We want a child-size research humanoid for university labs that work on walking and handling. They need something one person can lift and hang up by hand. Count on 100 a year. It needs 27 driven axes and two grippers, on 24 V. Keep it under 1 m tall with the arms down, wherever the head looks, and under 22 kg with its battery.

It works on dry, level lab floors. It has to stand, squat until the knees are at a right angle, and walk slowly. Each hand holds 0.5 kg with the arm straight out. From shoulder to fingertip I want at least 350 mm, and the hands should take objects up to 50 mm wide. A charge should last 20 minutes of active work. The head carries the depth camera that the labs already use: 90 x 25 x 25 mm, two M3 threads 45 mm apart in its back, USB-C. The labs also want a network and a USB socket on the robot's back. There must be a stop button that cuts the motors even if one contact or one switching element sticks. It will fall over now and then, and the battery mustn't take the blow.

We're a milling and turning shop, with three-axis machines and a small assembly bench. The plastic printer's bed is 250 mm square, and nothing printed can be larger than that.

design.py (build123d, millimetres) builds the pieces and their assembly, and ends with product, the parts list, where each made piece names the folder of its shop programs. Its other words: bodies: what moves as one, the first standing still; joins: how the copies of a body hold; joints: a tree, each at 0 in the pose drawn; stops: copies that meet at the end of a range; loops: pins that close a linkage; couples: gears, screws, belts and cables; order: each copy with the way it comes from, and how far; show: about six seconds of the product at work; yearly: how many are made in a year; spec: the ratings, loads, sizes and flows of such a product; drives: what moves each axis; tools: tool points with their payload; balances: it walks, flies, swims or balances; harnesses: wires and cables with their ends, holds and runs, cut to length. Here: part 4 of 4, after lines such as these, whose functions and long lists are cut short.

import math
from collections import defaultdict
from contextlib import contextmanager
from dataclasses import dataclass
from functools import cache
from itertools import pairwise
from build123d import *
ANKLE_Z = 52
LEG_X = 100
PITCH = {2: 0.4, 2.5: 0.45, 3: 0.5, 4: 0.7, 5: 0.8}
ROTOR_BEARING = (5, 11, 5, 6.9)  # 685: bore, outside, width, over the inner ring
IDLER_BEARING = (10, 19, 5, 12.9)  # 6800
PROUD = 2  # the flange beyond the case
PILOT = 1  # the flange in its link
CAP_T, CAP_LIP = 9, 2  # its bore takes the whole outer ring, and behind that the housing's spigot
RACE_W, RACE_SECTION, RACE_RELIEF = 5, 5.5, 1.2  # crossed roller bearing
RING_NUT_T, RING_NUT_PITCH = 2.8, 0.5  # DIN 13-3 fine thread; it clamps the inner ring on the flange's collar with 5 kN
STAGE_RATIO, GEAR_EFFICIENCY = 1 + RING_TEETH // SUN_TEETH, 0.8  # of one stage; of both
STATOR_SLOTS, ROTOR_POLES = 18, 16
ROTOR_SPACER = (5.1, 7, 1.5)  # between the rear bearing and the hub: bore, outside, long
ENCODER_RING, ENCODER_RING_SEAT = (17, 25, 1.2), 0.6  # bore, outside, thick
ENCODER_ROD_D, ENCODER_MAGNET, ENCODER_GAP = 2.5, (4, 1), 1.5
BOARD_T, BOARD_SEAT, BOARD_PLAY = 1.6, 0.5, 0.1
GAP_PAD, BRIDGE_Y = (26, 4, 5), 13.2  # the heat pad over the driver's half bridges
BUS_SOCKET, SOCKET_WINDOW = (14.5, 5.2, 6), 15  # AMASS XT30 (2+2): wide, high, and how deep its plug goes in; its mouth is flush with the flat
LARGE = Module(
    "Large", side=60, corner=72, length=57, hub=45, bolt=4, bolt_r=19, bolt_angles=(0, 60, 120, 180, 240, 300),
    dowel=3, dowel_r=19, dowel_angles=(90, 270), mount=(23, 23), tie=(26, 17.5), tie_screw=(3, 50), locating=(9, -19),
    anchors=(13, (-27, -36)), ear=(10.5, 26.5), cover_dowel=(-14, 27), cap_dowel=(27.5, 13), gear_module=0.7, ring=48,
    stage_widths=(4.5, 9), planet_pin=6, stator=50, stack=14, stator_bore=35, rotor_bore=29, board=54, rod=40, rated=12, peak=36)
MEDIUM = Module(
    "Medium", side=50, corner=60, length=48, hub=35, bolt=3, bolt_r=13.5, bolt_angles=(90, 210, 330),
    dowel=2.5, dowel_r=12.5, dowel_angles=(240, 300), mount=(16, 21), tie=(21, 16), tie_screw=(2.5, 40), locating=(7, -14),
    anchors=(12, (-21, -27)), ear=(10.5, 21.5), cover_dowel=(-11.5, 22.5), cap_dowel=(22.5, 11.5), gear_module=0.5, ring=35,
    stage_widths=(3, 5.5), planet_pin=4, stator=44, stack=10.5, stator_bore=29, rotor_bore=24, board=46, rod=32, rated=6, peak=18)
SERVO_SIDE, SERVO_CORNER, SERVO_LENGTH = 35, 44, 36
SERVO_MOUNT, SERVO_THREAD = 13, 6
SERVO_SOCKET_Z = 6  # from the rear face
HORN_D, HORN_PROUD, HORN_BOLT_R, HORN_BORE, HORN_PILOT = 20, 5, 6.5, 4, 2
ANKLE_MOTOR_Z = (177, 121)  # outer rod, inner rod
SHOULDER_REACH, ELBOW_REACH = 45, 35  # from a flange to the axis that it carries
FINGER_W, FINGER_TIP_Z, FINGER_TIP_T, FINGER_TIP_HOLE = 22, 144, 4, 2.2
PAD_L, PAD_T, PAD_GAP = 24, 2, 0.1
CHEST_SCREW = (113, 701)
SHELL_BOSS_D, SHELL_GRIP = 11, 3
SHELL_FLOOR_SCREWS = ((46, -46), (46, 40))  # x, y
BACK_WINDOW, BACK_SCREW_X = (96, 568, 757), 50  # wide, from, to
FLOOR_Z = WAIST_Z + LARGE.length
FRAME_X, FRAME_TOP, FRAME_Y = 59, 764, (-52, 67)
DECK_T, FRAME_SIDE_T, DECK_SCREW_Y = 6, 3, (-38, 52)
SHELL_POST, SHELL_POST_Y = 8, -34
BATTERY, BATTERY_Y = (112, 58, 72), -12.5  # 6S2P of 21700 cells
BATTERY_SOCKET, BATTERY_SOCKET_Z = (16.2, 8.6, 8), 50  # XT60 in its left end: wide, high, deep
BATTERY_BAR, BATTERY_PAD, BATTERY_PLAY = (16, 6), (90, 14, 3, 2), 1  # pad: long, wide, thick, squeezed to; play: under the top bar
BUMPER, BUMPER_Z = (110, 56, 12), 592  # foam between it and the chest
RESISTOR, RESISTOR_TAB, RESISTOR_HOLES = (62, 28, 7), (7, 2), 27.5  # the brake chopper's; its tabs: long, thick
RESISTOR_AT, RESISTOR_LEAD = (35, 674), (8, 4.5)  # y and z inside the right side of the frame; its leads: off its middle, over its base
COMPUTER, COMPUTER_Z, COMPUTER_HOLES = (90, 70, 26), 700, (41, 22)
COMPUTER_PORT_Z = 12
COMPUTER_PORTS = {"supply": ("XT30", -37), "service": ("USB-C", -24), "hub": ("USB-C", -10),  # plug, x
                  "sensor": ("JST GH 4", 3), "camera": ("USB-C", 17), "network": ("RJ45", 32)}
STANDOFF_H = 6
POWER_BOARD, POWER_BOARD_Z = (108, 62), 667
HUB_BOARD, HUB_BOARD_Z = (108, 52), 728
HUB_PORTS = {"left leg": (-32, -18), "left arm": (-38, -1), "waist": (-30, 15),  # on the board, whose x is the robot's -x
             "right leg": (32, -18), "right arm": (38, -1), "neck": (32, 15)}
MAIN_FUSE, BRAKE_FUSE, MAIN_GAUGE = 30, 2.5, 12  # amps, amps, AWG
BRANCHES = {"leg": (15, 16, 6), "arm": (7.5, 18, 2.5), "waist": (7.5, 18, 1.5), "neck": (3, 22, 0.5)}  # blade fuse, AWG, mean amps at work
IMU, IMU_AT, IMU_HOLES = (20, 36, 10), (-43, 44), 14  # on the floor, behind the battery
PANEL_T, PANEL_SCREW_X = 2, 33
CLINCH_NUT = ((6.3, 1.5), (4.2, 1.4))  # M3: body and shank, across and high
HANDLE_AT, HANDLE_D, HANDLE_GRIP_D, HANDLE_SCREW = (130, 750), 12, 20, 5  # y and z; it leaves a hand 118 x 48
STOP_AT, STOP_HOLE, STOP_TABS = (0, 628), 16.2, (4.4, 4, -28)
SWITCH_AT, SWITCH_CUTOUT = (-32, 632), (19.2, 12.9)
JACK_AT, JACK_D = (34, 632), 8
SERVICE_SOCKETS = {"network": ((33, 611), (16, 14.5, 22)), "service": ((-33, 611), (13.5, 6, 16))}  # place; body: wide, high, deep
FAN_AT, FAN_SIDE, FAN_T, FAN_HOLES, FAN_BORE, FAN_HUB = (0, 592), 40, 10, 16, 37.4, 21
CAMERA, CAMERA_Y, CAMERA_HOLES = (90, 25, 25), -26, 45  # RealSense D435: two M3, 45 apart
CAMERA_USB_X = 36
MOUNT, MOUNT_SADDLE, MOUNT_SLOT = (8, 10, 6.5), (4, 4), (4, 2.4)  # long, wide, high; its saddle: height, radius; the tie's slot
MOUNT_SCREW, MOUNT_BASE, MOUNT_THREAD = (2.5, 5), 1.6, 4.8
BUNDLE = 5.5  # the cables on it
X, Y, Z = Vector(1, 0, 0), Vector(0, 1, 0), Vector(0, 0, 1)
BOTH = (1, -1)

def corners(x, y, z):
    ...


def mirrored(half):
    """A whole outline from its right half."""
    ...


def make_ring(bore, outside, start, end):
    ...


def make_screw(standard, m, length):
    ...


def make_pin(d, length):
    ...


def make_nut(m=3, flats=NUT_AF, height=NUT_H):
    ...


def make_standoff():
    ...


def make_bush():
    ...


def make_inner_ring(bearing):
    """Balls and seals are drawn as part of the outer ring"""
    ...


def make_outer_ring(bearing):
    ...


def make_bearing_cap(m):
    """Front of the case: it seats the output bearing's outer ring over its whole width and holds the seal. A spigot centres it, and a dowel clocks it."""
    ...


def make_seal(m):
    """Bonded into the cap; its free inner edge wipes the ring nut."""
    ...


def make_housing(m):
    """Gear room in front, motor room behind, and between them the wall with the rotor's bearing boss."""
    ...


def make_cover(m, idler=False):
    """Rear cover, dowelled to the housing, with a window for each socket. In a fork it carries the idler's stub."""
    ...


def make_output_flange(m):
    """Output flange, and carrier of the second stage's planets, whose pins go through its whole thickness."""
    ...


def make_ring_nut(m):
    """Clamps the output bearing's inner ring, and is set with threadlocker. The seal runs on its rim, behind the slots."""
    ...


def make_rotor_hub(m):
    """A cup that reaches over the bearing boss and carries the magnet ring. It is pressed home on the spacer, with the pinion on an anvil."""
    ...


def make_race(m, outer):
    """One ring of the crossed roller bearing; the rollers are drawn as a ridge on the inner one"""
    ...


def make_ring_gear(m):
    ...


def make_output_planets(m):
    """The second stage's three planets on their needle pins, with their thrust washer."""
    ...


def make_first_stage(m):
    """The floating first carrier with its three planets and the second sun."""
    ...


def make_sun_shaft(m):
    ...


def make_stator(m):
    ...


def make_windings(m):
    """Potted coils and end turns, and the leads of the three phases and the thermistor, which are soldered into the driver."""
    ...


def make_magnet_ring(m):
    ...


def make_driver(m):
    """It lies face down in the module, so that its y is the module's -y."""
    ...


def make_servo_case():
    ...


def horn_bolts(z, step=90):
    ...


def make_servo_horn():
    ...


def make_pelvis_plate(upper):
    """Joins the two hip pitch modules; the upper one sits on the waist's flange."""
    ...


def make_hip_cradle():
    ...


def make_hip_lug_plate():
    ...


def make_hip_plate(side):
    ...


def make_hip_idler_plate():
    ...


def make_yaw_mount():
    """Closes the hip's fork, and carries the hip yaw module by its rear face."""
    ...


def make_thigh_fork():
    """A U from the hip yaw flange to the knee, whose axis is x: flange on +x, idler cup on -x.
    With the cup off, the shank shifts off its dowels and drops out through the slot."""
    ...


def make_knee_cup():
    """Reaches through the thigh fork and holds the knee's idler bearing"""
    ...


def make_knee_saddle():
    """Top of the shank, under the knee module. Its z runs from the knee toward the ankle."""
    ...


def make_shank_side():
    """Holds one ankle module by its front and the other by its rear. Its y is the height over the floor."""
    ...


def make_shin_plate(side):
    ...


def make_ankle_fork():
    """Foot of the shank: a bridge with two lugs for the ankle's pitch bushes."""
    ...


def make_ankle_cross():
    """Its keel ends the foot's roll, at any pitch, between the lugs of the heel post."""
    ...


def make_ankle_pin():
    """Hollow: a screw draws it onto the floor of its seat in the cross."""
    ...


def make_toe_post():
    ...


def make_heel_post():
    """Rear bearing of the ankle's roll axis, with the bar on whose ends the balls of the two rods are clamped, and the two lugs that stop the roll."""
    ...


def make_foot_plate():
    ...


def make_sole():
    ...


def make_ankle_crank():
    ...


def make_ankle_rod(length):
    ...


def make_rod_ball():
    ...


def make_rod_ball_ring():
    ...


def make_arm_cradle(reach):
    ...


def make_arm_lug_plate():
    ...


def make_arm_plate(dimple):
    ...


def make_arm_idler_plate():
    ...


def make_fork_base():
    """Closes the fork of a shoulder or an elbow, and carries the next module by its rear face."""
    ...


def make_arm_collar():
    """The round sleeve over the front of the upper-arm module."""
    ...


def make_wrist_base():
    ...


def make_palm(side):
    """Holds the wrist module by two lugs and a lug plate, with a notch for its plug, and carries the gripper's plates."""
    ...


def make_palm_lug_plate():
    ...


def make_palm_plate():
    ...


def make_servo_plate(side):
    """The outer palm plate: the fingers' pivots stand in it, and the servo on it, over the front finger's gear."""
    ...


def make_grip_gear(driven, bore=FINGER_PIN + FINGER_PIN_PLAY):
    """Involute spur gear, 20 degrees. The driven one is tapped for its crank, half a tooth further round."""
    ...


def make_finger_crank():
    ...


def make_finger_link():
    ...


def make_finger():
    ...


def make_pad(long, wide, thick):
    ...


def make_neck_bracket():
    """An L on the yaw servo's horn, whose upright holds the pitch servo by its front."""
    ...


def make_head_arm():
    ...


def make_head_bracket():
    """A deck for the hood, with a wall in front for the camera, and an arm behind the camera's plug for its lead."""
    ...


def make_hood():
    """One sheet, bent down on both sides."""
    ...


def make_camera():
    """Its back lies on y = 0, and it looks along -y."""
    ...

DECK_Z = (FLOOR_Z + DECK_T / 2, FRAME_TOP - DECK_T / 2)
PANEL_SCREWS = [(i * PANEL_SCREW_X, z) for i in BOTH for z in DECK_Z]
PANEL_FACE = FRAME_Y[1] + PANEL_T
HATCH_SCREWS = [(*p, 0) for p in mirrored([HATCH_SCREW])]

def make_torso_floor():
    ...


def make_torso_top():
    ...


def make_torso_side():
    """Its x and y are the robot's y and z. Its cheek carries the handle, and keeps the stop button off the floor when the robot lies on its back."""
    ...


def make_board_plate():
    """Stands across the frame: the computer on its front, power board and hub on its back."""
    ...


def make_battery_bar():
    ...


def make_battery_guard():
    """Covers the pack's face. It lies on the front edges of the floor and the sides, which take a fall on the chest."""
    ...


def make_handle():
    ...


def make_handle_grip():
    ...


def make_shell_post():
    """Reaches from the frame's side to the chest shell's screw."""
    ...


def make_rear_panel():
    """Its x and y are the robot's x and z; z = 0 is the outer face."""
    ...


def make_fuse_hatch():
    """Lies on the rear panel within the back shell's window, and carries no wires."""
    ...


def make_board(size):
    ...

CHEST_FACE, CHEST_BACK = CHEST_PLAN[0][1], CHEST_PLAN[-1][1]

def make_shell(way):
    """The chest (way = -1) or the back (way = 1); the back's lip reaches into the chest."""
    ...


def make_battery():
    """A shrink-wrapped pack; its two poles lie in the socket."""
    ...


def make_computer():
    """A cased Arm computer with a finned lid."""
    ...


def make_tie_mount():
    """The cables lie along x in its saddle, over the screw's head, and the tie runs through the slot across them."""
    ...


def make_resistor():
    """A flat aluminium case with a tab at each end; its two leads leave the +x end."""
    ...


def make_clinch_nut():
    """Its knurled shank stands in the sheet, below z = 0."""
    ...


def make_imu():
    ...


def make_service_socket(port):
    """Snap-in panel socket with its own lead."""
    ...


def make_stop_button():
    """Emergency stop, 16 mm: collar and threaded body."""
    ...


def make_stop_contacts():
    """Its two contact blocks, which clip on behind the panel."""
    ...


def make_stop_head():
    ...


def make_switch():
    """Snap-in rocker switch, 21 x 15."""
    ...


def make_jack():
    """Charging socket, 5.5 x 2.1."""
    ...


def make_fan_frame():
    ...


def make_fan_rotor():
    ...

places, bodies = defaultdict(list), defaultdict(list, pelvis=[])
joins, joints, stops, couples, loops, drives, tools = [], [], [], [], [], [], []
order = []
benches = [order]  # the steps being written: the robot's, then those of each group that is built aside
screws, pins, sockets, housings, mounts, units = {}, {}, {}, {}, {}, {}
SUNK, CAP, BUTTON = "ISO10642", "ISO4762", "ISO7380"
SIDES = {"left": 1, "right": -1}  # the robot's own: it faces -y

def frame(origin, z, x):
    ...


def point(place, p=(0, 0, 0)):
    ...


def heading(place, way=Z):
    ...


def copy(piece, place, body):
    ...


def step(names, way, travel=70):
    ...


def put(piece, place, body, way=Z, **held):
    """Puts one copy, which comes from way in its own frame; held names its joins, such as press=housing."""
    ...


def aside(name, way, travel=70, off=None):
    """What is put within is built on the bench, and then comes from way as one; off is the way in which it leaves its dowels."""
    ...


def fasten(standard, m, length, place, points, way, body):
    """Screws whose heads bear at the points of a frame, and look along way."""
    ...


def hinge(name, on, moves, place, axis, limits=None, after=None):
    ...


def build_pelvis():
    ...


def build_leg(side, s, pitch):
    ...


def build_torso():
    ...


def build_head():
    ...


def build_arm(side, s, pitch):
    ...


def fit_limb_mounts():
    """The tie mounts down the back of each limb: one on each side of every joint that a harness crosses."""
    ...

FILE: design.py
def close_torso():
    world = Location()
    on_panel = lambda spot: frame((spot[0], PANEL_FACE, spot[1]), Y, X)
    with aside("rear panel", [0, 1, 0]):
        panel = put("Rear panel", frame((0, PANEL_FACE, 0), -Y, X), "torso")
        for spot in HATCH_SCREWS:
            put("Clinch nut", on_panel(spot) * frame((0, 0, -PANEL_T), -Z, X), "torso", press=panel)
        for port, (spot, _) in SERVICE_SOCKETS.items():
            put(f"{port.title()} socket", on_panel(spot), "torso", snap=panel)
        step([copy("Stop button", on_panel(STOP_AT), "torso"), copy("Stop button head", on_panel(STOP_AT), "stop button")], [0, 1, 0])
        joints.append({"name": "stop button", "type": "slide", "on": "torso", "moves": "stop button", "at": point(on_panel(STOP_AT)), "axis": [0, -1, 0],
                       "range": [0, 4], "holds_by": ["Stop button-1", "Stop button head-1"]})
        put("Stop button nut", on_panel(STOP_AT) * frame((0, 0, -PANEL_T), -Z, X), "torso")
        put("Stop button contacts", on_panel(STOP_AT), "torso", -Z)
        put("Main switch", on_panel(SWITCH_AT), "torso", snap=panel)
        put("Charging jack", on_panel(JACK_AT), "torso")
        put("Jack nut", on_panel(JACK_AT) * frame((0, 0, -PANEL_T), -Z, X), "torso")
        fan = on_panel(FAN_AT) * frame((0, 0, -PANEL_T), -Z, X)
        step([copy("Fan frame", fan, "torso"), copy("Fan rotor", fan, "fan")], [0, -1, 0])
        hinge("fan", "torso", "fan", fan, Z)
        fasten(BUTTON, 3, 16, fan, corners(FAN_HOLES, FAN_HOLES, -PANEL_T), -Z, "torso")
        step([copy("Nut M3", fan * Pos(*p), "torso") for p in corners(FAN_HOLES, FAN_HOLES, FAN_T)], [0, -1, 0])
    fasten(SUNK, 3, 8, world, [(x, PANEL_FACE, z) for x, z in PANEL_SCREWS], Y, "torso")
    put("Back shell", world, "torso", Y)
    fasten(BUTTON, 3, 10, world, [(i * BACK_SCREW_X, CHEST_BACK, DECK_Z[1]) for i in BOTH], Y, "torso")
    hatch = frame((0, PANEL_FACE + PANEL_T, 0), -Y, X)
    put("Fuse hatch", hatch, "torso", -Z)
    fasten(BUTTON, 3, 6, hatch, HATCH_SCREWS, -Z, "torso")
    handle = frame((0, *HANDLE_AT), X, Y)
    with aside("handle", [0, 1, 0]):
        put("Handle grip", handle, "torso", glue=put("Handle", handle, "torso"))
        benches[-1][-1]["travel"] = 2 * FRAME_X
    for s in BOTH:
        fasten(BUTTON, HANDLE_SCREW, 16, handle, [(0, 0, s * (FRAME_X + FRAME_SIDE_T))], s * Z, "torso")
    put("Chest shell", world, "torso", -Y)
    fasten(CAP, 3, 8, world, [(x, SHELL_POST_Y - SHELL_POST / 2 - SHELL_GRIP, z) for x, z in mirrored([CHEST_SCREW])], -Y, "torso")
    fasten(CAP, 3, 8, world, [(i * x, y, FLOOR_Z - SHELL_GRIP) for i in BOTH for x, y in SHELL_FLOOR_SCREWS], -Z, "torso")


def build_robot():
    hips = build_pelvis()
    for side, s in SIDES.items():
        build_leg(side, s, hips[side])
    shoulders = build_torso()
    build_head()
    for side, s in SIDES.items():
        build_arm(side, s, shoulders[side])
    fit_limb_mounts()
    close_torso()


build_robot()


# ================================================================ wiring
# Supply rails
#   BAT     battery, 21.6 V nominal, 45 A, through the 30 A fuse of the power board; charged from the jack through a 3 A fuse and a diode
#   MOTOR   BAT through a relay and a transistor cutoff in series, each held by the main switch and its own NC contact of the stop button;
#           a brake chopper keeps it under 26.5 V with up to 150 W, in a resistor on the frame. If the chopper stays on, its own slow 2.5 A fuse
#           or the thermal fuse in the resistor opens
#   BRANCH  MOTOR through the hub's blade fuses: each leg 15 A, each arm and the waist 7.5 A, neck 3 A
#   LOGIC   BAT through a 3 A fuse and the main switch, ahead of the relay: computer and fan
#   5 V     the computer's ports: camera, inertial unit and the hub's logic
# Fuses and wires
#   Each branch keeps one wire size to its end, and each wire and plug bears at least its fuse. The 200 C silicone wire bears without end:
#   AWG12 38 A (XT60 30 A), AWG16 21 A, AWG18 16 A, AWG20 12 A, AWG22 9 A (XT30 15 A).
#   A leg's 15 A feed hip pitch, knee and both ankle drives at rated torque and full speed together (14.6 A). A blade fuse bears twice its rating
#   for 0.15 s at least, and the controller keeps each branch within that; peak torque is for low speed, where a drive takes little from the bus.
# Drives and sensors
#   Each joint module has its own driver: the leads of the stator and its thermistor are soldered into it, and the angle sensors sit on it. There are no brakes.
#   The neck's and the grippers' servos have their drivers inside. A harness for each limb chains its drivers on one branch and one CAN FD bus.
#   Camera and hub reach the computer by USB, the inertial unit by UART; its Ethernet and one USB port are led to the rear panel.
#   Stop button, switch, jack and fan go to the power board.
harnesses = []
FREE_LENGTHS = {
    "leg": [120, 120, 135, 9.2, 31, 11.5, 143, 100, 72, 19, 68, 42, 88, 100, 14.1, 76, 7, 23, 56, 13, 23],
    "shoulder": [70, 44, 210, 79, 41],
    "arm": [68, 100, 41, 50, 165, 53, 100, 41, 40, 100, 84, 36, 85],
    "Waist": [145, 120],
    "Neck": [85, 60, 100, 46],
    "Camera": [52, 165, 200, 23.3],
    "Hub data": [52, 160],
    "Inertial unit": [115, 65],
    "Motor rail": [75],
    "Battery": [70, 85],
    "Brake resistor": [75],
    "Network socket": [54, 140],
    "Service socket": [52, 140],
    "Stop button contacts": [85],
    "Computer supply": [115],
    "Main switch": [100],
    "Charging jack": [110],
    "Fan frame": [120],
}
BUS_COLOURS = ("red", "black", "white", "grey")
SPLICE_PITCH = 3.5


class Harness:
    """Gathers ends, holds, runs and wires; the free lengths of its runs come in turn from FREE_LENGTHS."""

    def __init__(self, name, after):
        self.ends, self.holds, self.runs, self.wires, self.cables = {}, {}, [], [], []
        self.lengths = iter(FREE_LENGTHS[name.removeprefix("Left ").removeprefix("Right ")])
        harnesses.append({"name": name, "after": after, "ends": self.ends, "holds": self.holds, "runs": self.runs, "wires": self.wires, "cables": self.cables})

    def on_board(self, name, board, ref):
        self.ends[name] = {"board": board, "ref": ref, "keyed": "by its label and its length"}
        return name

    def on_unit(self, name, unit, by, place, at, out, row=X):
        self.ends[name] = {"on": unit, "by": by, "at": point(place, at), "out": heading(place, out), "row": heading(place, row)}
        return name

    def on_drive(self, joint, socket=1, leaves=None):
        """The plug in the first (1) or second (-1) socket of a joint module or a servo; leaves is the way out of an angled one."""
        unit, place, m = sockets[joint]
        side, z = (m.side, m.board_z - BOARD_T - BUS_SOCKET[1] / 2) if m else (SERVO_SIDE, SERVO_SOCKET_Z - HORN_PROUD - SERVO_LENGTH)
        self.on_unit(joint, unit, "XT30 2+2", place, (socket * side / 2, 0, z), socket * X, -socket * Y)
        if leaves:
            self.ends[joint]["exit"] = leaves
        return joint

    def on_computer(self, port):
        by, x = COMPUTER_PORTS[port]
        return self.on_unit("computer", "Computer-1", by, places["Computer"][0], (x, -COMPUTER[1] / 2, COMPUTER_PORT_Z), -Y)

    def splice(self, name, body, at, along=Z):
        """Crimped splices under shrink tube, where the leads of single plugs leave the trunk."""
        self.ends[f"{name} splice"] = {"by": "splice", "body": body, "at": list(at), "along": list(along), "row": list(along.cross(Y)), "pitch": SPLICE_PITCH}
        return f"{name} splice"

    def mount(self, name):
        piece, place, _ = mounts[name]
        self.holds[f"{name} tie"] = {"tie": piece, "at": point(place, (0, 0, MOUNT_SADDLE[0] + BUNDLE / 2)), "along": heading(place, X)}
        return f"{name} tie"

    def run(self, *via, cover="twisted"):
        spans = []
        for stop in via[:-1]:
            spans += [stop, next(self.lengths, 0)] if isinstance(stop, str) else [list(stop)]
        self.runs.append({"via": spans + [via[-1]], **({"cover": cover} if cover else {})})

    def loop(self, *via):
        """A sleeved loop over a joint, from tie to tie."""
        self.run(*via, cover="braid")

    def pair(self, nets, a, b, gauge, amps):
        for k, net in enumerate(nets, 1):
            self.wires.append([net, f"{a}.{k}", f"{b}.{k}", f"AWG{gauge} silicone {'black' if net == 'GND' else 'red'}", amps])

    def bus(self, branch, links):
        """Supply, ground and the twisted CAN pair from the hub's port, and on from plug to plug; every link is rated for the branch's fuse."""
        k, (fuse, gauge, _) = list(HUB_PORTS).index(branch) + 1, BRANCHES[branch.split()[-1]]
        supply = (gauge, fuse)
        if links[0][0] == "hub":
            self.on_board("hub", "Hub board-1", f"J{k}")
        for a, b in links:
            nets = (f"BRANCH{k}>+24V", "GND", f"CANH{k}>CANH", f"CANL{k}>CANL") if a == "hub" else ("+24V", "GND", "CANH", "CANL")
            for pin, (net, colour, (size, load)) in enumerate(zip(nets, BUS_COLOURS, (supply, supply, (22, 0.05), (22, 0.05))), 1):
                self.wires.append([net, f"{a}.{pin}", f"{b}.{pin}", f"AWG{size} silicone {colour}", load])


def wire_leg(side, s, after):
    """One trunk from tie to tie down the back of the leg; each plug hangs on its own short lead from a splice."""
    h, at, outward = Harness(f"{side.title()} leg", after), lambda x, y, z: (s * x, y, z), [s, 0, 0]
    pitch, roll = h.on_drive(f"{side} hip pitch", leaves=outward), h.on_drive(f"{side} hip roll", leaves=[0, -1, 0])
    yaw, knee = h.on_drive(f"{side} hip yaw"), h.on_drive(f"{side} knee", leaves=outward)
    outer, inner = h.on_drive(f"{side} outer ankle crank", leaves=outward), h.on_drive(f"{side} inner ankle crank", leaves=[-s, 0, 0])
    pelvis, hip = h.splice("pelvis", "pelvis", at(17.5, 36, 451), s * X + 1.5 * Z), h.splice("hip", f"{side} hip fork", at(105, 45, 406))
    upper, lower = h.splice("knee", f"{side} shank", at(94, 36, 259), s * X + Z), h.splice("shank", f"{side} shank", at(LEG_X, 28, 187))
    tie = lambda name: h.mount(f"{side} {name}")
    h.run("hub", at(34, 36, 692), at(40, 48, 656), tie("frame"), at(42, 48, 585), at(18, 43, 545), tie("waist"))
    h.loop(tie("waist"), at(12, 48, 500), at(18, 76, 492), at(26, 48, 482), tie("upper pelvis"))
    h.run(tie("upper pelvis"), pelvis, at(15, 37, 442), tie("lower pelvis"))
    h.run(pelvis, pitch)
    h.loop(tie("lower pelvis"), at(50, 48, 432), at(64, 68, 446), at(86, 54, 448), tie("hip fork"))
    h.loop(tie("hip fork"), at(96, 48, 450), at(118, 46, 474), at(120, 26, 483), tie("hip roll"))
    h.run(tie("hip roll"), at(104, -20, 484), at(96, -8, 485), roll)
    h.run(tie("hip fork"), hip, at(84, 46, 384), tie("hip yaw"))
    h.run(hip, at(100, 52, 388), yaw)
    h.loop(tie("hip yaw"), at(76, 48, 330), at(78, 34, 310), tie("thigh"))
    h.loop(tie("thigh"), at(124, 30, 304), at(126, 44, 276), tie("knee"))
    h.holds["tape"] = {"by": "tape", "on": housings[f"{side} outer ankle crank"], "at": at(LEG_X, MEDIUM.side / 2 + 3, 194), "along": [0, 0, 1]}  # under the folded thigh
    h.run(tie("knee"), upper, at(90, 37, 246), at(96, 33, 218), "tape", lower, tie("shank"), at(102, 30, 128), inner)
    h.run(upper, knee)
    h.run(lower, outer)
    h.bus(f"{side} leg", [*pairwise(["hub", pelvis, hip, upper, lower, inner]), (pelvis, pitch), (hip, roll), (hip, yaw), (upper, knee), (lower, outer)])


def wire_shoulder(side, s):
    """From the hub to the shoulder roll, over the cradle's boss, on which it winds from a loop inside the chest.
    It passes the chest's opening tied to the cradle, so that nothing slides on the rim. It is plugged in before the upper arm goes on."""
    h, at = Harness(f"{side.title()} shoulder", mounts[f"{side} shoulder"][2]), lambda x, y, z: (s * x, y, z)
    pitch, roll = h.on_drive(f"{side} shoulder pitch"), h.on_drive(f"{side} shoulder roll", -1, [0, -1, 0])
    h.run("hub", at(42, 35, 727), at(58, 45, 722), pitch)
    flank, drum, cradle = (h.mount(f"{side} {name}") for name in ("flank", "drum", "shoulder"))
    h.run(pitch, at(68, 48, 710), flank)
    h.loop(flank, at(74, 46, 645), at(98, 32, 640), at(112, 28, 690), at(113, 25, 730), drum)
    h.loop(drum, at(115, -18, 736), at(117, -23, 718), at(119, -14, 699), cradle)
    h.run(cradle, at(146, 2, 688), roll)
    h.bus(f"{side} arm", list(pairwise(["hub", pitch, roll])))


def wire_arm(side, s, after):
    h, (shoulder, elbow, wrist) = Harness(f"{side.title()} arm", after), units[f"{side} arm"]
    at = lambda place, x, y, z: point(place, (s * x, y, z))
    roll, yaw = h.on_drive(f"{side} shoulder roll", leaves=[0, -1, 0]), h.on_drive(f"{side} arm yaw")
    bend, twist = h.on_drive(f"{side} elbow", leaves=heading(elbow, Y)), h.on_drive(f"{side} forearm roll")
    flex, grip = h.on_drive(f"{side} wrist", leaves=heading(wrist, Y)), h.on_drive(f"{side} gripper")
    tie = lambda name: h.mount(f"{side} {name}")
    h.run(roll, at(shoulder, 8, -8, 33), at(shoulder, 0, -20, 33), tie("shoulder roll"))
    h.loop(tie("shoulder roll"), at(shoulder, -15, 26, 34), at(shoulder, -12, 48, 22), at(shoulder, -2, 46, -4), tie("upper arm"))
    h.run(tie("upper arm"), yaw)
    h.run(yaw, at(shoulder, 10, 44, -62), tie("arm yaw"))
    h.loop(tie("arm yaw"), at(shoulder, -28, 48, -68), at(shoulder, -22, 70, -88), at(elbow, -14, 48, 24), tie("elbow"))
    h.run(tie("elbow"), at(elbow, 27, 40, 16), bend)
    h.loop(tie("elbow"), at(elbow, -16, 46, 30), at(elbow, -4, 62, 22), at(elbow, 6, 52, 0), tie("forearm"))
    h.run(tie("forearm"), twist)
    h.run(twist, at(elbow, 7, 44, -62), tie("forearm roll"))
    h.loop(tie("forearm roll"), at(elbow, 14, 62, -98), tie("wrist fork"))
    h.loop(tie("wrist fork"), at(wrist, 0, 50, -2), at(wrist, -14, 58, -6), at(wrist, -26, 46, -12), tie("hand"))
    h.run(tie("hand"), at(wrist, -9, 36, -42), flex)
    h.run(flex, at(wrist, 22, 42, -40), at(wrist, 50, 22, -56), grip)
    h.bus(f"{side} arm", list(pairwise([roll, yaw, bend, twist, flex, grip])))


def wire_torso(after):
    power = lambda h, ref: h.on_board(ref, "Power board-1", ref)
    h = Harness("Waist", after)
    waist = h.on_drive("waist yaw")
    h.run("hub", (24, 30, 725), (40, 34, 665), h.mount("waist"), (15, 40, 575), (0, 47, 548), waist)
    h.bus("waist", [("hub", waist)])
    h = Harness("Neck", after)
    yaw, pitch = h.on_drive("neck yaw"), h.on_drive("neck pitch")
    h.run("hub", (-25, 30, 743), (-5, 36, 762), yaw)
    h.run("hub", (-22, 26, 741), h.mount("right neck"))
    h.loop(h.mount("right neck"), (-22, 42, 792), (-34, 38, 812), h.mount("neck"))
    h.run(h.mount("neck"), (16, 36, 822), pitch)
    h.bus("neck", [("hub", yaw), ("hub", pitch)])
    h = Harness("Camera", after)
    camera = h.on_unit("camera", "Depth camera-1", "USB-C", places["Depth camera"][0], (CAMERA_USB_X, 0, 0), Y)
    h.run(h.on_computer("camera"), (17, -20, 630), h.mount("camera"), (14, 40, 680), h.mount("left neck"), cover=None)
    h.run(h.mount("left neck"), (22, 44, 796), (34, 90, 806), (36, 70, 838), h.mount("head"), camera, cover=None)
    h.cables.append({"kind": "USB robot cable, torsion-rated", "d": 3, "from": "computer", "to": camera, "amps": 0.7})
    h = Harness("Hub data", after)
    h.run(h.on_computer("hub"), (-10, -20, 630), h.mount("hub"), (-16, 30, 680), (-14, 22, 740), h.on_board("hub", "Hub board-1", "J8"), cover=None)
    h.cables.append({"kind": "USB cable", "d": 3, "from": "computer", "to": "hub", "amps": 0.3})
    h = Harness("Inertial unit", after)
    imu = h.on_unit("sensor", "Inertial unit-1", "lead", places["Inertial unit"][0], (0, 0, IMU[2]), Z, Y)
    h.run(imu, (-32, 36, 585), (0, 30, 625), h.mount("sensor"), (3, -22, 631), h.on_computer("sensor"))
    h.wires += [[net, f"sensor.{k}", f"computer.{k}", f"AWG26 silicone {colour}", 0.1] for k, (net, colour) in enumerate(zip(("+5V", "GND", "TX", "RX"), BUS_COLOURS), 1)]
    h = Harness("Computer supply", after)
    h.run(power(h, "J5"), (-46, 22, 648), (-44, 5, 630), (-40, -22, 630), h.on_computer("supply"))
    h.pair(("GND", "LOGIC"), "J5", "computer", 20, 0.8)
    h = Harness("Motor rail", after)
    h.run(power(h, "J2"), (-4, 38, 691), h.on_board("hub", "Hub board-1", "J7"), cover=None)
    h.pair(("GND", "MOTOR>+24V"), "J2", "hub", MAIN_GAUGE, MAIN_FUSE)
    h = Harness("Battery", after)
    pack = h.on_unit("pack", "Battery-1", "XT60", places["Battery"][0], (BATTERY[0] / 2, 0, BATTERY_SOCKET_Z), X, Y)
    h.run(power(h, "J1"), (42, 24, 644), (62, 30, 646), h.mount("battery"), (76, 25, 598), (88, 2, 597), pack, cover=None)
    h.pair(("GND", "BAT"), "J1", pack, MAIN_GAUGE, MAIN_FUSE)
    h = Harness("Brake resistor", after)
    resistor = h.on_unit("resistor", "Brake resistor-1", "lead", places["Brake resistor"][0], (RESISTOR[0] / 2 - RESISTOR_TAB[0], *RESISTOR_LEAD), X, Y)
    h.run(power(h, "J8"), (-40, 24, 682), (-42, 10, 674), (-49, 0, 668), resistor)
    h.pair(("SINK", "DUMP"), "J8", resistor, 20, BRAKE_FUSE)

    panel = lambda spot: frame((spot[0], PANEL_FACE, spot[1]), Y, X)
    for port, kind, d, amps in (("network", "slim Cat6", 3.6, 0.05), ("service", "USB cable", 3, 0.5)):
        (spot, (_, _, deep)), h = SERVICE_SOCKETS[port], Harness(f"{port.title()} socket", after)
        socket = h.on_unit("socket", f"{port.title()} socket-1", "lead", panel(spot), (0, 0, -deep), -Z)
        slack = [(math.copysign(x, spot[0]), y, z) for x, y, z in ((24, 26, 622), (10, 30, 590), (28, 32, 572), (40, 30, 598))]  # lets the panel come 80 off
        h.run(h.on_computer(port), (COMPUTER_PORTS[port][1], -20, 630), h.mount(port), *slack, socket, cover=None)
        h.cables.append({"kind": kind, "d": d, "from": "computer", "to": socket, "amps": amps})
    for name, ref, nets, gauge, amps, by, place, at, pitch, way in (
            ("Stop button contacts", "J3", ("LOOP", "ON", "COIL", "ON"), 22, 0.05, "spade 2.8", panel(STOP_AT), (0, 0, STOP_TABS[2]), None, (10, 12, 655)),
            ("Main switch", "J4", ("ON", "GND"), 22, 0.05, "spade 4.8", panel(SWITCH_AT), (0, 0, -11), 7, (-32, 25, 660)),
            ("Charging jack", "J7", ("CHARGER", "GND"), 20, 2, "solder", panel(JACK_AT), (0, 0, -13), 4, (46, 30, 660)),
            ("Fan frame", "J6", ("LOGIC", "GND"), 24, 0.05, "lead", panel(FAN_AT), (-14, -FAN_SIDE / 2, -10), 1.5, (-20, 30, 648))):
        h = Harness(name, after)
        h.run(power(h, ref), way, h.on_unit("unit", f"{name}-1", by, place, at, -Y if by == "lead" else -Z))
        h.ends["unit"].update({"pitch": pitch} if pitch else {"pins": {str(k): point(place, p) for k, p in enumerate(corners(*STOP_TABS), 1)}})
        h.pair(nets, ref, "unit", gauge, amps)


def wire_robot():
    _, _, after = list(mounts.values())[-1]
    for side, s in SIDES.items():
        wire_leg(side, s, after)
        wire_shoulder(side, s)
        wire_arm(side, s, after)
    wire_torso(after)


wire_robot()


def copies(piece, shape):
    return [place * shape for place in places[piece]]


if __name__ == "__main__":
    assembly = Compound(children=[
        *copies("Large housing", make_housing(LARGE)),  # Large housing
        *copies("Large bearing cap", make_bearing_cap(LARGE)),  # Large bearing cap
        *copies("Large seal", make_seal(LARGE)),  # Large seal
        *copies("Large cover", make_cover(LARGE)),  # Large cover
        *copies("Large idler cover", make_cover(LARGE, idler=True)),  # Large idler cover
        *copies("Large output flange", make_output_flange(LARGE)),  # Large output flange
        *copies("Large rotor hub", make_rotor_hub(LARGE)),  # Large rotor hub
        *copies("Large driver", make_driver(LARGE)),  # Large driver
        *copies("Large output bearing outer ring", make_race(LARGE, outer=True)),  # Large output bearing outer ring
        *copies("Large output bearing inner ring", make_race(LARGE, outer=False)),  # Large output bearing inner ring
        *copies("Large ring gear", make_ring_gear(LARGE)),  # Large ring gear
        *copies("Large output planets", make_output_planets(LARGE)),  # Large output planets
        *copies("Large first stage", make_first_stage(LARGE)),  # Large first stage
        *copies("Large sun shaft", make_sun_shaft(LARGE)),  # Large sun shaft
        *copies("Large stator", make_stator(LARGE)),  # Large stator
        *copies("Large windings", make_windings(LARGE)),  # Large windings
        *copies("Large magnet ring", make_magnet_ring(LARGE)),  # Large magnet ring
        *copies("Medium housing", make_housing(MEDIUM)),  # Medium housing
        *copies("Medium bearing cap", make_bearing_cap(MEDIUM)),  # Medium bearing cap
        *copies("Medium seal", make_seal(MEDIUM)),  # Medium seal
        *copies("Medium cover", make_cover(MEDIUM)),  # Medium cover
        *copies("Medium idler cover", make_cover(MEDIUM, idler=True)),  # Medium idler cover
        *copies("Medium output flange", make_output_flange(MEDIUM)),  # Medium output flange
        *copies("Medium rotor hub", make_rotor_hub(MEDIUM)),  # Medium rotor hub
        *copies("Medium driver", make_driver(MEDIUM)),  # Medium driver
        *copies("Medium output bearing outer ring", make_race(MEDIUM, outer=True)),  # Medium output bearing outer ring
        *copies("Medium output bearing inner ring", make_race(MEDIUM, outer=False)),  # Medium output bearing inner ring
        *copies("Medium ring gear", make_ring_gear(MEDIUM)),  # Medium ring gear
        *copies("Medium output planets", make_output_planets(MEDIUM)),  # Medium output planets
        *copies("Medium first stage", make_first_stage(MEDIUM)),  # Medium first stage
        *copies("Medium sun shaft", make_sun_shaft(MEDIUM)),  # Medium sun shaft
        *copies("Medium stator", make_stator(MEDIUM)),  # Medium stator
        *copies("Medium windings", make_windings(MEDIUM)),  # Medium windings
        *copies("Medium magnet ring", make_magnet_ring(MEDIUM)),  # Medium magnet ring
        *copies("Rotor bearing outer ring", make_outer_ring(ROTOR_BEARING)),  # Rotor bearing outer ring
        *copies("Rotor bearing inner ring", make_inner_ring(ROTOR_BEARING)),  # Rotor bearing inner ring
        *copies("Idler bearing outer ring", make_outer_ring(IDLER_BEARING)),  # Idler bearing outer ring
        *copies("Idler bearing inner ring", make_inner_ring(IDLER_BEARING)),  # Idler bearing inner ring
        *copies("Ankle bush", make_bush()),  # Ankle bush
        *copies("Rotor spacer", make_ring(*ROTOR_SPACER[:2], 0, ROTOR_SPACER[2])),  # Rotor spacer
        *copies("Rotor encoder ring", make_ring(*ENCODER_RING[:2], 0, ENCODER_RING[2])),  # Rotor encoder ring
        *copies("Output encoder magnet", make_pin(*ENCODER_MAGNET)),  # Output encoder magnet
        *copies("Upper pelvis plate", make_pelvis_plate(upper=True)),  # Upper pelvis plate
        *copies("Lower pelvis plate", make_pelvis_plate(upper=False)),  # Lower pelvis plate
        *copies("Hip cradle", make_hip_cradle()),  # Hip cradle
        *copies("Hip lug plate", make_hip_lug_plate()),  # Hip lug plate
        *copies("Left hip plate", make_hip_plate(1)),  # Left hip plate
        *copies("Right hip plate", make_hip_plate(-1)),  # Right hip plate
        *copies("Hip idler plate", make_hip_idler_plate()),  # Hip idler plate
        *copies("Hip yaw mount", make_yaw_mount()),  # Hip yaw mount
        *copies("Thigh fork", make_thigh_fork()),  # Thigh fork
        *copies("Knee cup", make_knee_cup()),  # Knee cup
        *copies("Knee saddle", make_knee_saddle()),  # Knee saddle
        *copies("Shank side", make_shank_side()),  # Shank side
        *copies("Left shin plate", make_shin_plate(1)),  # Left shin plate
        *copies("Right shin plate", make_shin_plate(-1)),  # Right shin plate
        *copies("Ankle fork", make_ankle_fork()),  # Ankle fork
        *copies("Ankle cross", make_ankle_cross()),  # Ankle cross
        *copies("Ankle pin", make_ankle_pin()),  # Ankle pin
        *copies("Toe post", make_toe_post()),  # Toe post
        *copies("Heel post", make_heel_post()),  # Heel post
        *copies("Foot plate", make_foot_plate()),  # Foot plate
        *copies("Sole", make_sole()),  # Sole
        *copies("Ankle crank", make_ankle_crank()),  # Ankle crank
        *copies("Outer ankle rod", make_ankle_rod(ANKLE_MOTOR_Z[0] - ANKLE_Z)),  # Outer ankle rod
        *copies("Inner ankle rod", make_ankle_rod(ANKLE_MOTOR_Z[1] - ANKLE_Z)),  # Inner ankle rod
        *copies("Rod bearing outer ring", make_rod_ball_ring()),  # Rod bearing outer ring
        *copies("Rod bearing inner ring", make_rod_ball()),  # Rod bearing inner ring
        *copies("Shoulder cradle", make_arm_cradle(SHOULDER_REACH)),  # Shoulder cradle
        *copies("Elbow cradle", make_arm_cradle(ELBOW_REACH)),  # Elbow cradle
        *copies("Arm lug plate", make_arm_lug_plate()),  # Arm lug plate
        *copies("Arm plate", make_arm_plate(dimple=True)),  # Arm plate
        *copies("Arm idler plate", make_arm_idler_plate()),  # Arm idler plate
        *copies("Fork base", make_fork_base()),  # Fork base
        *copies("Arm collar", make_arm_collar()),  # Arm collar
        *copies("Wrist base", make_wrist_base()),  # Wrist base
        *copies("Wrist plate", make_arm_plate(dimple=False)),  # Wrist plate
        *copies("Wrist idler plate", make_arm_idler_plate()),  # Wrist idler plate
        *copies("Left palm", make_palm(1)),  # Left palm
        *copies("Right palm", make_palm(-1)),  # Right palm
        *copies("Palm lug plate", make_palm_lug_plate()),  # Palm lug plate
        *copies("Palm plate", make_palm_plate()),  # Palm plate
        *copies("Left servo plate", make_servo_plate(1)),  # Left servo plate
        *copies("Right servo plate", make_servo_plate(-1)),  # Right servo plate
        *copies("Driving grip gear", make_grip_gear(driven=False)),  # Driving grip gear
        *copies("Driven grip gear", make_grip_gear(driven=True)),  # Driven grip gear
        *copies("Finger crank", make_finger_crank()),  # Finger crank
        *copies("Finger link", make_finger_link()),  # Finger link
        *copies("Finger", make_finger()),  # Finger
        *copies("Finger pad", make_pad(PAD_L, FINGER_W, PAD_T)),  # Finger pad
        *copies("Gripper servo case", make_servo_case()),  # Gripper servo case
        *copies("Gripper servo horn", make_servo_horn()),  # Gripper servo horn
        *copies("Neck servo case", make_servo_case()),  # Neck servo case
        *copies("Neck servo horn", make_servo_horn()),  # Neck servo horn
        *copies("Neck bracket", make_neck_bracket()),  # Neck bracket
        *copies("Head arm", make_head_arm()),  # Head arm
        *copies("Head bracket", make_head_bracket()),  # Head bracket
        *copies("Hood", make_hood()),  # Hood
        *copies("Depth camera", make_camera()),  # Depth camera
        *copies("Torso floor", make_torso_floor()),  # Torso floor
        *copies("Torso top", make_torso_top()),  # Torso top
        *copies("Torso side", make_torso_side()),  # Torso side
        *copies("Board plate", make_board_plate()),  # Board plate
        *copies("Battery bar", make_battery_bar()),  # Battery bar
        *copies("Battery pad", make_pad(*BATTERY_PAD[:3])),  # Battery pad
        *copies("Battery guard", make_battery_guard()),  # Battery guard
        *copies("Chest bumper", make_pad(*BUMPER)),  # Chest bumper
        *copies("Handle", make_handle()),  # Handle
        *copies("Handle grip", make_handle_grip()),  # Handle grip
        *copies("Shell post", make_shell_post()),  # Shell post
        *copies("Rear panel", make_rear_panel()),  # Rear panel
        *copies("Fuse hatch", make_fuse_hatch()),  # Fuse hatch
        *copies("Clinch nut", make_clinch_nut()),  # Clinch nut
        *copies("Brake resistor", make_resistor()),  # Brake resistor
        *copies("Power board", make_board(POWER_BOARD)),  # Power board
        *copies("Hub board", make_board(HUB_BOARD)),  # Hub board
        *copies("Chest shell", make_shell(-1)),  # Chest shell
        *copies("Back shell", make_shell(1)),  # Back shell
        *copies("Battery", make_battery()),  # Battery
        *copies("Computer", make_computer()),  # Computer
        *copies("Inertial unit", make_imu()),  # Inertial unit
        *copies("Network socket", make_service_socket("network")),  # Network socket
        *copies("Service socket", make_service_socket("service")),  # Service socket
        *copies("Stop button", make_stop_button()),  # Stop button
        *copies("Stop button head", make_stop_head()),  # Stop button head
        *copies("Stop button contacts", make_stop_contacts()),  # Stop button contacts
        *copies("Stop button nut", make_nut(16, 19, 4)),  # Stop button nut
        *copies("Main switch", make_switch()),  # Main switch
        *copies("Charging jack", make_jack()),  # Charging jack
        *copies("Jack nut", make_nut(JACK_D, 13, 4)),  # Jack nut
        *copies("Fan frame", make_fan_frame()),  # Fan frame
        *copies("Fan rotor", make_fan_rotor()),  # Fan rotor
        *copies("Standoff", make_standoff()),  # Standoff
        *copies("Tie mount", make_tie_mount()),  # Tie mount
        *copies("Large ring nut", make_ring_nut(LARGE)),  # Large ring nut
        *copies("Medium ring nut", make_ring_nut(MEDIUM)),  # Medium ring nut
        *copies("Heat pad", make_pad(*GAP_PAD)),  # Heat pad
        *copies("Nut M3", make_nut()),  # Nut M3
        *copies("Countersunk screw M2.5x5", make_screw(SUNK, 2.5, 5)),  # Countersunk screw M2.5x5
        *copies("Countersunk screw M2.5x8", make_screw(SUNK, 2.5, 8)),  # Countersunk screw M2.5x8
        *copies("Countersunk screw M2.5x10", make_screw(SUNK, 2.5, 10)),  # Countersunk screw M2.5x10
        *copies("Countersunk screw M3x8", make_screw(SUNK, 3, 8)),  # Countersunk screw M3x8
        *copies("Countersunk screw M3x10", make_screw(SUNK, 3, 10)),  # Countersunk screw M3x10
        *copies("Countersunk screw M3x12", make_screw(SUNK, 3, 12)),  # Countersunk screw M3x12
        *copies("Countersunk screw M3x14", make_screw(SUNK, 3, 14)),  # Countersunk screw M3x14
        *copies("Countersunk screw M4x8", make_screw(SUNK, 4, 8)),  # Countersunk screw M4x8
        *copies("Countersunk screw M4x10", make_screw(SUNK, 4, 10)),  # Countersunk screw M4x10
        *copies("Countersunk screw M4x12", make_screw(SUNK, 4, 12)),  # Countersunk screw M4x12
        *copies("Countersunk screw M4x18", make_screw(SUNK, 4, 18)),  # Countersunk screw M4x18
        *copies("Countersunk screw M4x20", make_screw(SUNK, 4, 20)),  # Countersunk screw M4x20
        *copies("Cap screw M2x6", make_screw(CAP, 2, 6)),  # Cap screw M2x6
        *copies("Cap screw M2.5x16", make_screw(CAP, 2.5, 16)),  # Cap screw M2.5x16
        *copies("Cap screw M2.5x20", make_screw(CAP, 2.5, 20)),  # Cap screw M2.5x20
        *copies("Cap screw M2.5x40", make_screw(CAP, 2.5, 40)),  # Cap screw M2.5x40
        *copies("Cap screw M3x8", make_screw(CAP, 3, 8)),  # Cap screw M3x8
        *copies("Cap screw M3x50", make_screw(CAP, 3, 50)),  # Cap screw M3x50
        *copies("Cap screw M4x10", make_screw(CAP, 4, 10)),  # Cap screw M4x10
        *copies("Button screw M2.5x5", make_screw(BUTTON, *MOUNT_SCREW)),  # Button screw M2.5x5
        *copies("Button screw M3x5", make_screw(BUTTON, 3, 5)),  # Button screw M3x5
        *copies("Button screw M3x6", make_screw(BUTTON, 3, 6)),  # Button screw M3x6
        *copies("Button screw M3x8", make_screw(BUTTON, 3, 8)),  # Button screw M3x8
        *copies("Button screw M3x10", make_screw(BUTTON, 3, 10)),  # Button screw M3x10
        *copies("Button screw M3x12", make_screw(BUTTON, 3, 12)),  # Button screw M3x12
        *copies("Button screw M3x16", make_screw(BUTTON, 3, 16)),  # Button screw M3x16
        *copies("Button screw M4x10", make_screw(BUTTON, 4, 10)),  # Button screw M4x10
        *copies("Button screw M5x16", make_screw(BUTTON, 5, 16)),  # Button screw M5x16
        *copies("Button screw M5x18", make_screw(BUTTON, 5, 18)),  # Button screw M5x18
        *copies("Button screw M5x25", make_screw(BUTTON, 5, 25)),  # Button screw M5x25
        *copies("Pin 2.5x6", make_pin(2.5, 6)),  # Pin 2.5x6
        *copies("Pin 2.5x8", make_pin(2.5, 8)),  # Pin 2.5x8
        *copies("Pin 2.5x32", make_pin(2.5, 32)),  # Pin 2.5x32

        *copies("Pin 2.5x40", make_pin(2.5, 40)),  # Pin 2.5x40
        *copies("Pin 3x8", make_pin(3, 8)),  # Pin 3x8
        *copies("Pin 4x10", make_pin(4, 10)),  # Pin 4x10
        *copies("Pin 4x14", make_pin(4, 14)),  # Pin 4x14
        *copies("Pin 4x32", make_pin(4, 32)),  # Pin 4x32
        *copies("Pin 6x10", make_pin(6, 10)),  # Pin 6x10
    ])


# ================================================================ product
ALUMINIUM, STRONG_ALUMINIUM, SHEET_ALUMINIUM = "aluminium 6061-T6", "aluminium 7075-T6", "aluminium 5052-H32"
STAINLESS, STEEL, SHELL_PLASTIC = "stainless steel 303", "alloy steel 42CrMo4", "PC-ABS"
BRIGHT, GREY, DARK = "aluminium", "#a9abae anodised aluminium", "#41464b paint"
SERVO = "miniature planetary servo actuator 35 x 35 x 36, 24 V, CAN, 2 N m"
ROD_BEARING = "spherical plain bearing 5 x 16 x 12, high misalignment, PTFE lined"
STOP_BUTTON = "emergency stop button 16 mm, 30 mm head, two NC contact blocks, 24 V 3 A"
FAN = "axial fan 40 x 40 x 10, 24 V 1.2 W"


def made(folder, material=ALUMINIUM, finish=BRIGHT):
    return {"folder": folder, "material": material, "finish": finish}


def bought(name, material, finish, grams, threads=()):
    return {"bought": name, "material": material, "finish": finish, "grams": grams, "threads": list(threads)}


def female(m, points, run):
    return [{"male": False, "d": m, "pitch": PITCH[m], "from": list(p), "to": list(Vector(p) + run)} for p in points]


def module_pieces(m, grams):
    """The pieces of one size of joint module, with the grams of the bought ones."""
    gears = f"two-stage planetary reducer set 36:1, module {m.gear_module}, ring {m.ring}, hardened, with knurled ring and sun shaft"
    motor = f"frameless torque motor {m.stator} x {m.stack}, {ROTOR_POLES} poles, potted 24 V winding with thermistor, {m.rated / (GEAR_EFFICIENCY * STAGE_RATIO ** 2):.2f} N m"
    roller = f"slim crossed roller bearing {m.hub} x {m.race:.0f} x {RACE_W}, outer ring selected for width within 0.01"
    parts = [("output bearing outer ring", roller, "bearing steel", "ground steel"), ("output bearing inner ring", roller, "bearing steel", "ground steel"),
             ("ring gear", gears, "steel", "blackened steel"), ("output planets", gears, "steel", "steel"), ("first stage", gears, "steel", "steel"),
             ("sun shaft", gears, "steel", "ground steel"), ("stator", motor, "laminated silicon steel", "steel"),
             ("windings", motor, "copper", "copper"), ("magnet ring", motor, "steel ring with neodymium magnets", "nickel")]
    folder = lambda piece: f"{m.name} {piece}".lower().replace(" ", "_")
    thread = lambda male, start, end: {"threads": [{"male": male, "d": m.hub, "pitch": RING_NUT_PITCH, "from": [0, 0, start], "to": [0, 0, end]}]}
    return {**{f"{m.name} {piece}": made(folder(piece)) for piece in ("housing", "bearing cap", "cover", "idler cover")},
            f"{m.name} rotor hub": made(folder("rotor hub"), STRONG_ALUMINIUM),
            f"{m.name} output flange": made(folder("output flange"), STRONG_ALUMINIUM) | thread(True, -PILOT, -PROUD - CAP_LIP),
            f"{m.name} ring nut": made(folder("ring nut"), STEEL, "blackened steel") | thread(False, 0, RING_NUT_T),
            f"{m.name} seal": made(folder("seal"), "rubber NBR", "black rubber"),
            f"{m.name} driver": made(folder("driver"), "FR4", "black"),
            **{f"{m.name} {piece}": bought(*rest, g) for (piece, *rest), g in zip(parts, grams)}}


SERVO_THREADS = (female(2.5, corners(SERVO_MOUNT, SERVO_MOUNT, -HORN_PROUD), -SERVO_THREAD * Z)
                 + female(2.5, corners(SERVO_MOUNT, SERVO_MOUNT, -HORN_PROUD - SERVO_LENGTH), SERVO_THREAD * Z))
HORN_THREADS = female(2.5, horn_bolts(0), -SERVO_THREAD * Z)
STANDOFF_THREADS = [{"male": True, "d": 3, "pitch": 0.5, "from": [0, 0, 0], "to": [0, 0, -STANDOFF_H]}, *female(3, [(0, 0, STANDOFF_H)], -4.5 * Z)]


def both(**moves):
    return {f"{side} {joint.replace('_', ' ')}": value for joint, value in moves.items() for side in SIDES}


product = {
    "name": "Child-size research humanoid",
    "yearly": 100,
    "pieces": {
        **module_pieces(LARGE, (17, 17, 52, 52, 40, 3, 69, 43, 28)),
        **module_pieces(MEDIUM, (14, 13, 21, 17.5, 16, 2, 44, 31, 14)),
        "Rotor bearing outer ring": {"bought": "BEARING 685"},
        "Rotor bearing inner ring": {"bought": "BEARING 685"},
        "Idler bearing outer ring": {"bought": "BEARING 6800"},
        "Idler bearing inner ring": {"bought": "BEARING 6800"},
        "Ankle bush": bought("wrapped flanged plain bush 8 x 10 x 5.5, PTFE lined, 5 kN at rest", "mild steel strip with sintered bronze and PTFE lining", "tin-plated steel", 1.9),
        "Rotor spacer": bought("ground bearing spacer 5 x 7 x 1.5", "steel", "ground steel", 0.2),
        "Rotor encoder ring": bought(f"encoder ring magnet 25 x 17 x 1.2, {ROTOR_POLES} poles on its face", "bonded neodymium", "black paint", 1.9),
        "Output encoder magnet": bought("encoder disc magnet 4 x 1, magnetised across", "neodymium", "nickel", 0.1),
        "Upper pelvis plate": made("upper_pelvis_plate"),
        "Lower pelvis plate": made("lower_pelvis_plate"),
        "Hip cradle": made("hip_cradle"),
        "Hip lug plate": made("hip_lug_plate"),
        "Left hip plate": made("left_hip_plate"),
        "Right hip plate": made("right_hip_plate"),
        "Hip idler plate": made("hip_idler_plate"),
        "Hip yaw mount": made("hip_yaw_mount"),
        "Thigh fork": made("thigh_fork"),
        "Knee cup": made("knee_cup"),
        "Knee saddle": made("knee_saddle"),
        "Shank side": made("shank_side"),
        "Left shin plate": made("left_shin_plate"),
        "Right shin plate": made("right_shin_plate"),
        "Ankle fork": made("ankle_fork"),
        "Ankle cross": made("ankle_cross", STRONG_ALUMINIUM),
        "Ankle pin": made("ankle_pin", STAINLESS, "steel"),
        "Toe post": made("toe_post"),
        "Heel post": made("heel_post", STRONG_ALUMINIUM),
        "Foot plate": made("foot_plate", ALUMINIUM, DARK),
        "Sole": made("sole", "rubber NR", "#34373b rubber"),
        "Ankle crank": made("ankle_crank", STRONG_ALUMINIUM),
        "Outer ankle rod": made("outer_ankle_rod", STRONG_ALUMINIUM),
        "Inner ankle rod": made("inner_ankle_rod", STRONG_ALUMINIUM),
        "Rod bearing outer ring": bought(ROD_BEARING, "bearing steel", "steel", 2.5),
        "Rod bearing inner ring": bought(ROD_BEARING, "bearing steel", "chrome", 3.5),
        "Shoulder cradle": made("shoulder_cradle"),
        "Elbow cradle": made("elbow_cradle"),
        "Arm lug plate": made("arm_lug_plate"),
        "Arm plate": made("arm_plate"),
        "Arm idler plate": made("arm_idler_plate"),
        "Fork base": made("fork_base"),
        "Arm collar": made("arm_collar"),
        "Wrist base": made("wrist_base", ALUMINIUM, GREY),
        "Wrist plate": made("wrist_plate", ALUMINIUM, GREY),
        "Wrist idler plate": made("arm_idler_plate", ALUMINIUM, GREY),
        "Left palm": made("left_palm", ALUMINIUM, GREY),
        "Right palm": made("right_palm", ALUMINIUM, GREY),
        "Palm lug plate": made("palm_lug_plate", ALUMINIUM, GREY),
        "Palm plate": made("palm_plate", ALUMINIUM, GREY),
        "Left servo plate": made("left_servo_plate", ALUMINIUM, GREY),
        "Right servo plate": made("right_servo_plate", ALUMINIUM, GREY),
        "Driving grip gear": made("driving_grip_gear", STEEL, "blackened steel"),
        "Driven grip gear": made("driven_grip_gear", STEEL, "blackened steel"),
        "Finger crank": made("finger_crank", ALUMINIUM, GREY),
        "Finger link": made("finger_link", ALUMINIUM, GREY),
        "Finger": made("finger", ALUMINIUM, GREY),
        "Finger pad": made("finger_pad", "rubber NBR", "dark grey rubber"),
        "Gripper servo case": bought(SERVO, "aluminium", GREY, 105, SERVO_THREADS),
        "Gripper servo horn": bought(SERVO, "aluminium", GREY, 10, HORN_THREADS),
        "Neck servo case": bought(SERVO, "aluminium", BRIGHT, 105, SERVO_THREADS),
        "Neck servo horn": bought(SERVO, "aluminium", BRIGHT, 10, HORN_THREADS),
        "Neck bracket": made("neck_bracket"),
        "Head arm": made("head_arm"),
        "Head bracket": made("head_bracket"),
        "Hood": made("hood", SHEET_ALUMINIUM),
        "Depth camera": bought("RealSense D435 depth camera, USB-C, 5 V 3.5 W", "aluminium", BRIGHT, 72, female(3, [(i * CAMERA_HOLES / 2, 0, 0) for i in BOTH], -4 * Y)),
        "Torso floor": made("torso_floor"),
        "Torso top": made("torso_top"),
        "Torso side": made("torso_side"),
        "Board plate": made("board_plate"),
        "Battery bar": made("battery_bar"),
        "Battery pad": made("battery_pad", "foam", "black foam"),
        "Battery guard": made("battery_guard"),
        "Chest bumper": made("chest_bumper", "foam", "black foam"),
        "Handle": made("handle"),
        "Handle grip": made("handle_grip", "rubber NBR", "black rubber"),
        "Shell post": made("shell_post"),
        "Rear panel": made("rear_panel", SHEET_ALUMINIUM, DARK),
        "Fuse hatch": made("fuse_hatch", SHEET_ALUMINIUM, DARK),
        "Clinch nut": bought("knurled self-clinching nut M3", "steel", "zinc steel", 0.4, female(3, [(0, 0, CLINCH_NUT[0][1])], -(CLINCH_NUT[0][1] + CLINCH_NUT[1][1]) * Z)),
        "Brake resistor": bought("aluminium-housed chassis braking resistor 4.7 ohm 50 W, with built-in 115 C 10 A thermal fuse and leads", "aluminium", BRIGHT, 28),
        "Power board": made("power_board", "FR4", "green"),
        "Hub board": made("hub_board", "FR4", "green"),
        "Chest shell": made("chest_shell", SHELL_PLASTIC, DARK),
        "Back shell": made("back_shell", SHELL_PLASTIC, DARK),
        "Battery": bought("lithium-ion battery pack 6S2P, 21.6 V 10 Ah 216 Wh, 45 A, with protection board, thermistor, pull loop and XT60 socket", "lithium cells", "blue plastic", 950),
        "Computer": bought("RK3588 computer in a finned case, with Ethernet and Wi-Fi, 12 to 28 V, 15 W", "aluminium", "black paint", 230, female(3, corners(*COMPUTER_HOLES, 0), 8 * Z)),
        "Inertial unit": bought("six-axis inertial sensor unit, 5 V, UART, 1 kHz", "aluminium", "red paint", 12),
        "Network socket": bought("snap-in RJ45 panel socket with slim Cat6 lead", "pa6", "black plastic", 9),
        "Service socket": bought("snap-in USB-C panel socket with lead", "pa6", "black plastic", 4),
        "Stop button": bought(STOP_BUTTON, "pa6", "black plastic", 5, [{"male": True, "d": 16, "pitch": 1, "from": [0, 0, -9.5], "to": [0, 0, -0.5]}]),
        "Stop button head": bought(STOP_BUTTON, "pa6", "red plastic", 6),
        "Stop button contacts": bought(STOP_BUTTON, "pa6", "grey plastic", 5),
        "Stop button nut": bought(STOP_BUTTON, "pa6", "grey plastic", 1.5, [{"male": False, "d": 16, "pitch": 1, "from": [0, 0, 0], "to": [0, 0, 4]}]),
        "Main switch": bought("snap-in rocker switch 21 x 15, 30 V 6 A", "pa6", "black plastic", 4),
        "Charging jack": {"bought": "JACK 5.5x2.1"},
        "Jack nut": {"bought": "ISO4035 M8x1"},
        "Fan frame": bought(FAN, "pbt", "black plastic", 10),
        "Fan rotor": bought(FAN, "pbt", "dark grey plastic", 7),
        "Standoff": bought("brass board pillar M3 x 6 with stud", "brass", "brass", 1.4, STANDOFF_THREADS),
        "Tie mount": bought("screw-down cable tie saddle 10 x 8, heat-stabilised", "pa6", "black plastic", 0.3),
        "Heat pad": bought("self-adhesive thermal gap pad 26 x 4 x 5, soft, 3 W/m K", "silicone", "grey rubber", 1.5),
        "Nut M3": {"bought": "ISO4032 M3"},
        # Class 10.9, set with medium threadlocker, which is not listed as a join
        **{name: {"bought": f"{standard} M{m}x{length}", "finish": "zinc steel"} for name, (standard, m, length) in screws.items()},
        **{name: {"bought": f"ISO2338 {d}x{length}"} for name, (d, length) in pins.items()},
    },
    "bodies": dict(bodies),
    "joins": joins,
    "joints": joints,
    "stops": stops,
    "couples": couples,
    "loops": loops,
    "drives": drives,
    "tools": tools,
    "balances": True,  # on its drives and inertial unit; without power it sinks, and is hung by its handle
    "harnesses": harnesses,
    "order": order,
    "spec": {"grams": 17000, "size": [None, None, 890], "volts": 24},
    "show": [
        {"move": {**both(shoulder_roll=12, arm_yaw=85, gripper=60), "neck pitch": 35}, "seconds": 0.8},
        {"move": both(hip_pitch=35, knee=70, outer_ankle_crank=-35, inner_ankle_crank=-35, shoulder_pitch=35, elbow=35, forearm_roll=-60), "seconds": 1.1},
        {"move": both(gripper=12, wrist=15), "seconds": 0.4},
        {"move": {**both(hip_pitch=0, knee=0, outer_ankle_crank=0, inner_ankle_crank=0, shoulder_pitch=20, elbow=85), "neck pitch": 10}, "seconds": 1},
        {"move": {**both(shoulder_pitch=70, elbow=25, wrist=0), "waist yaw": 40, "neck yaw": 25}, "seconds": 0.9},
        {"move": both(gripper=60), "seconds": 0.3},
        {"move": {"waist yaw": -10, "neck yaw": 0, "left hip pitch": 50, "left hip roll": 10, "left hip yaw": 15, "left knee": 75, "left outer ankle crank": -15,
                  "left inner ankle crank": -25, "left shoulder pitch": -25, "right shoulder pitch": 35, **both(elbow=60, gripper=0)}, "seconds": 0.9},
        {"move": {"waist yaw": 0, "neck pitch": 0, **both(hip_pitch=0, hip_roll=0, hip_yaw=0, knee=0, outer_ankle_crank=0, inner_ankle_crank=0,
                                                         shoulder_pitch=0, elbow=0, forearm_roll=0)}, "seconds": 0.8},
        {"move": both(shoulder_roll=0, arm_yaw=0), "seconds": 0.4},
    ],
}
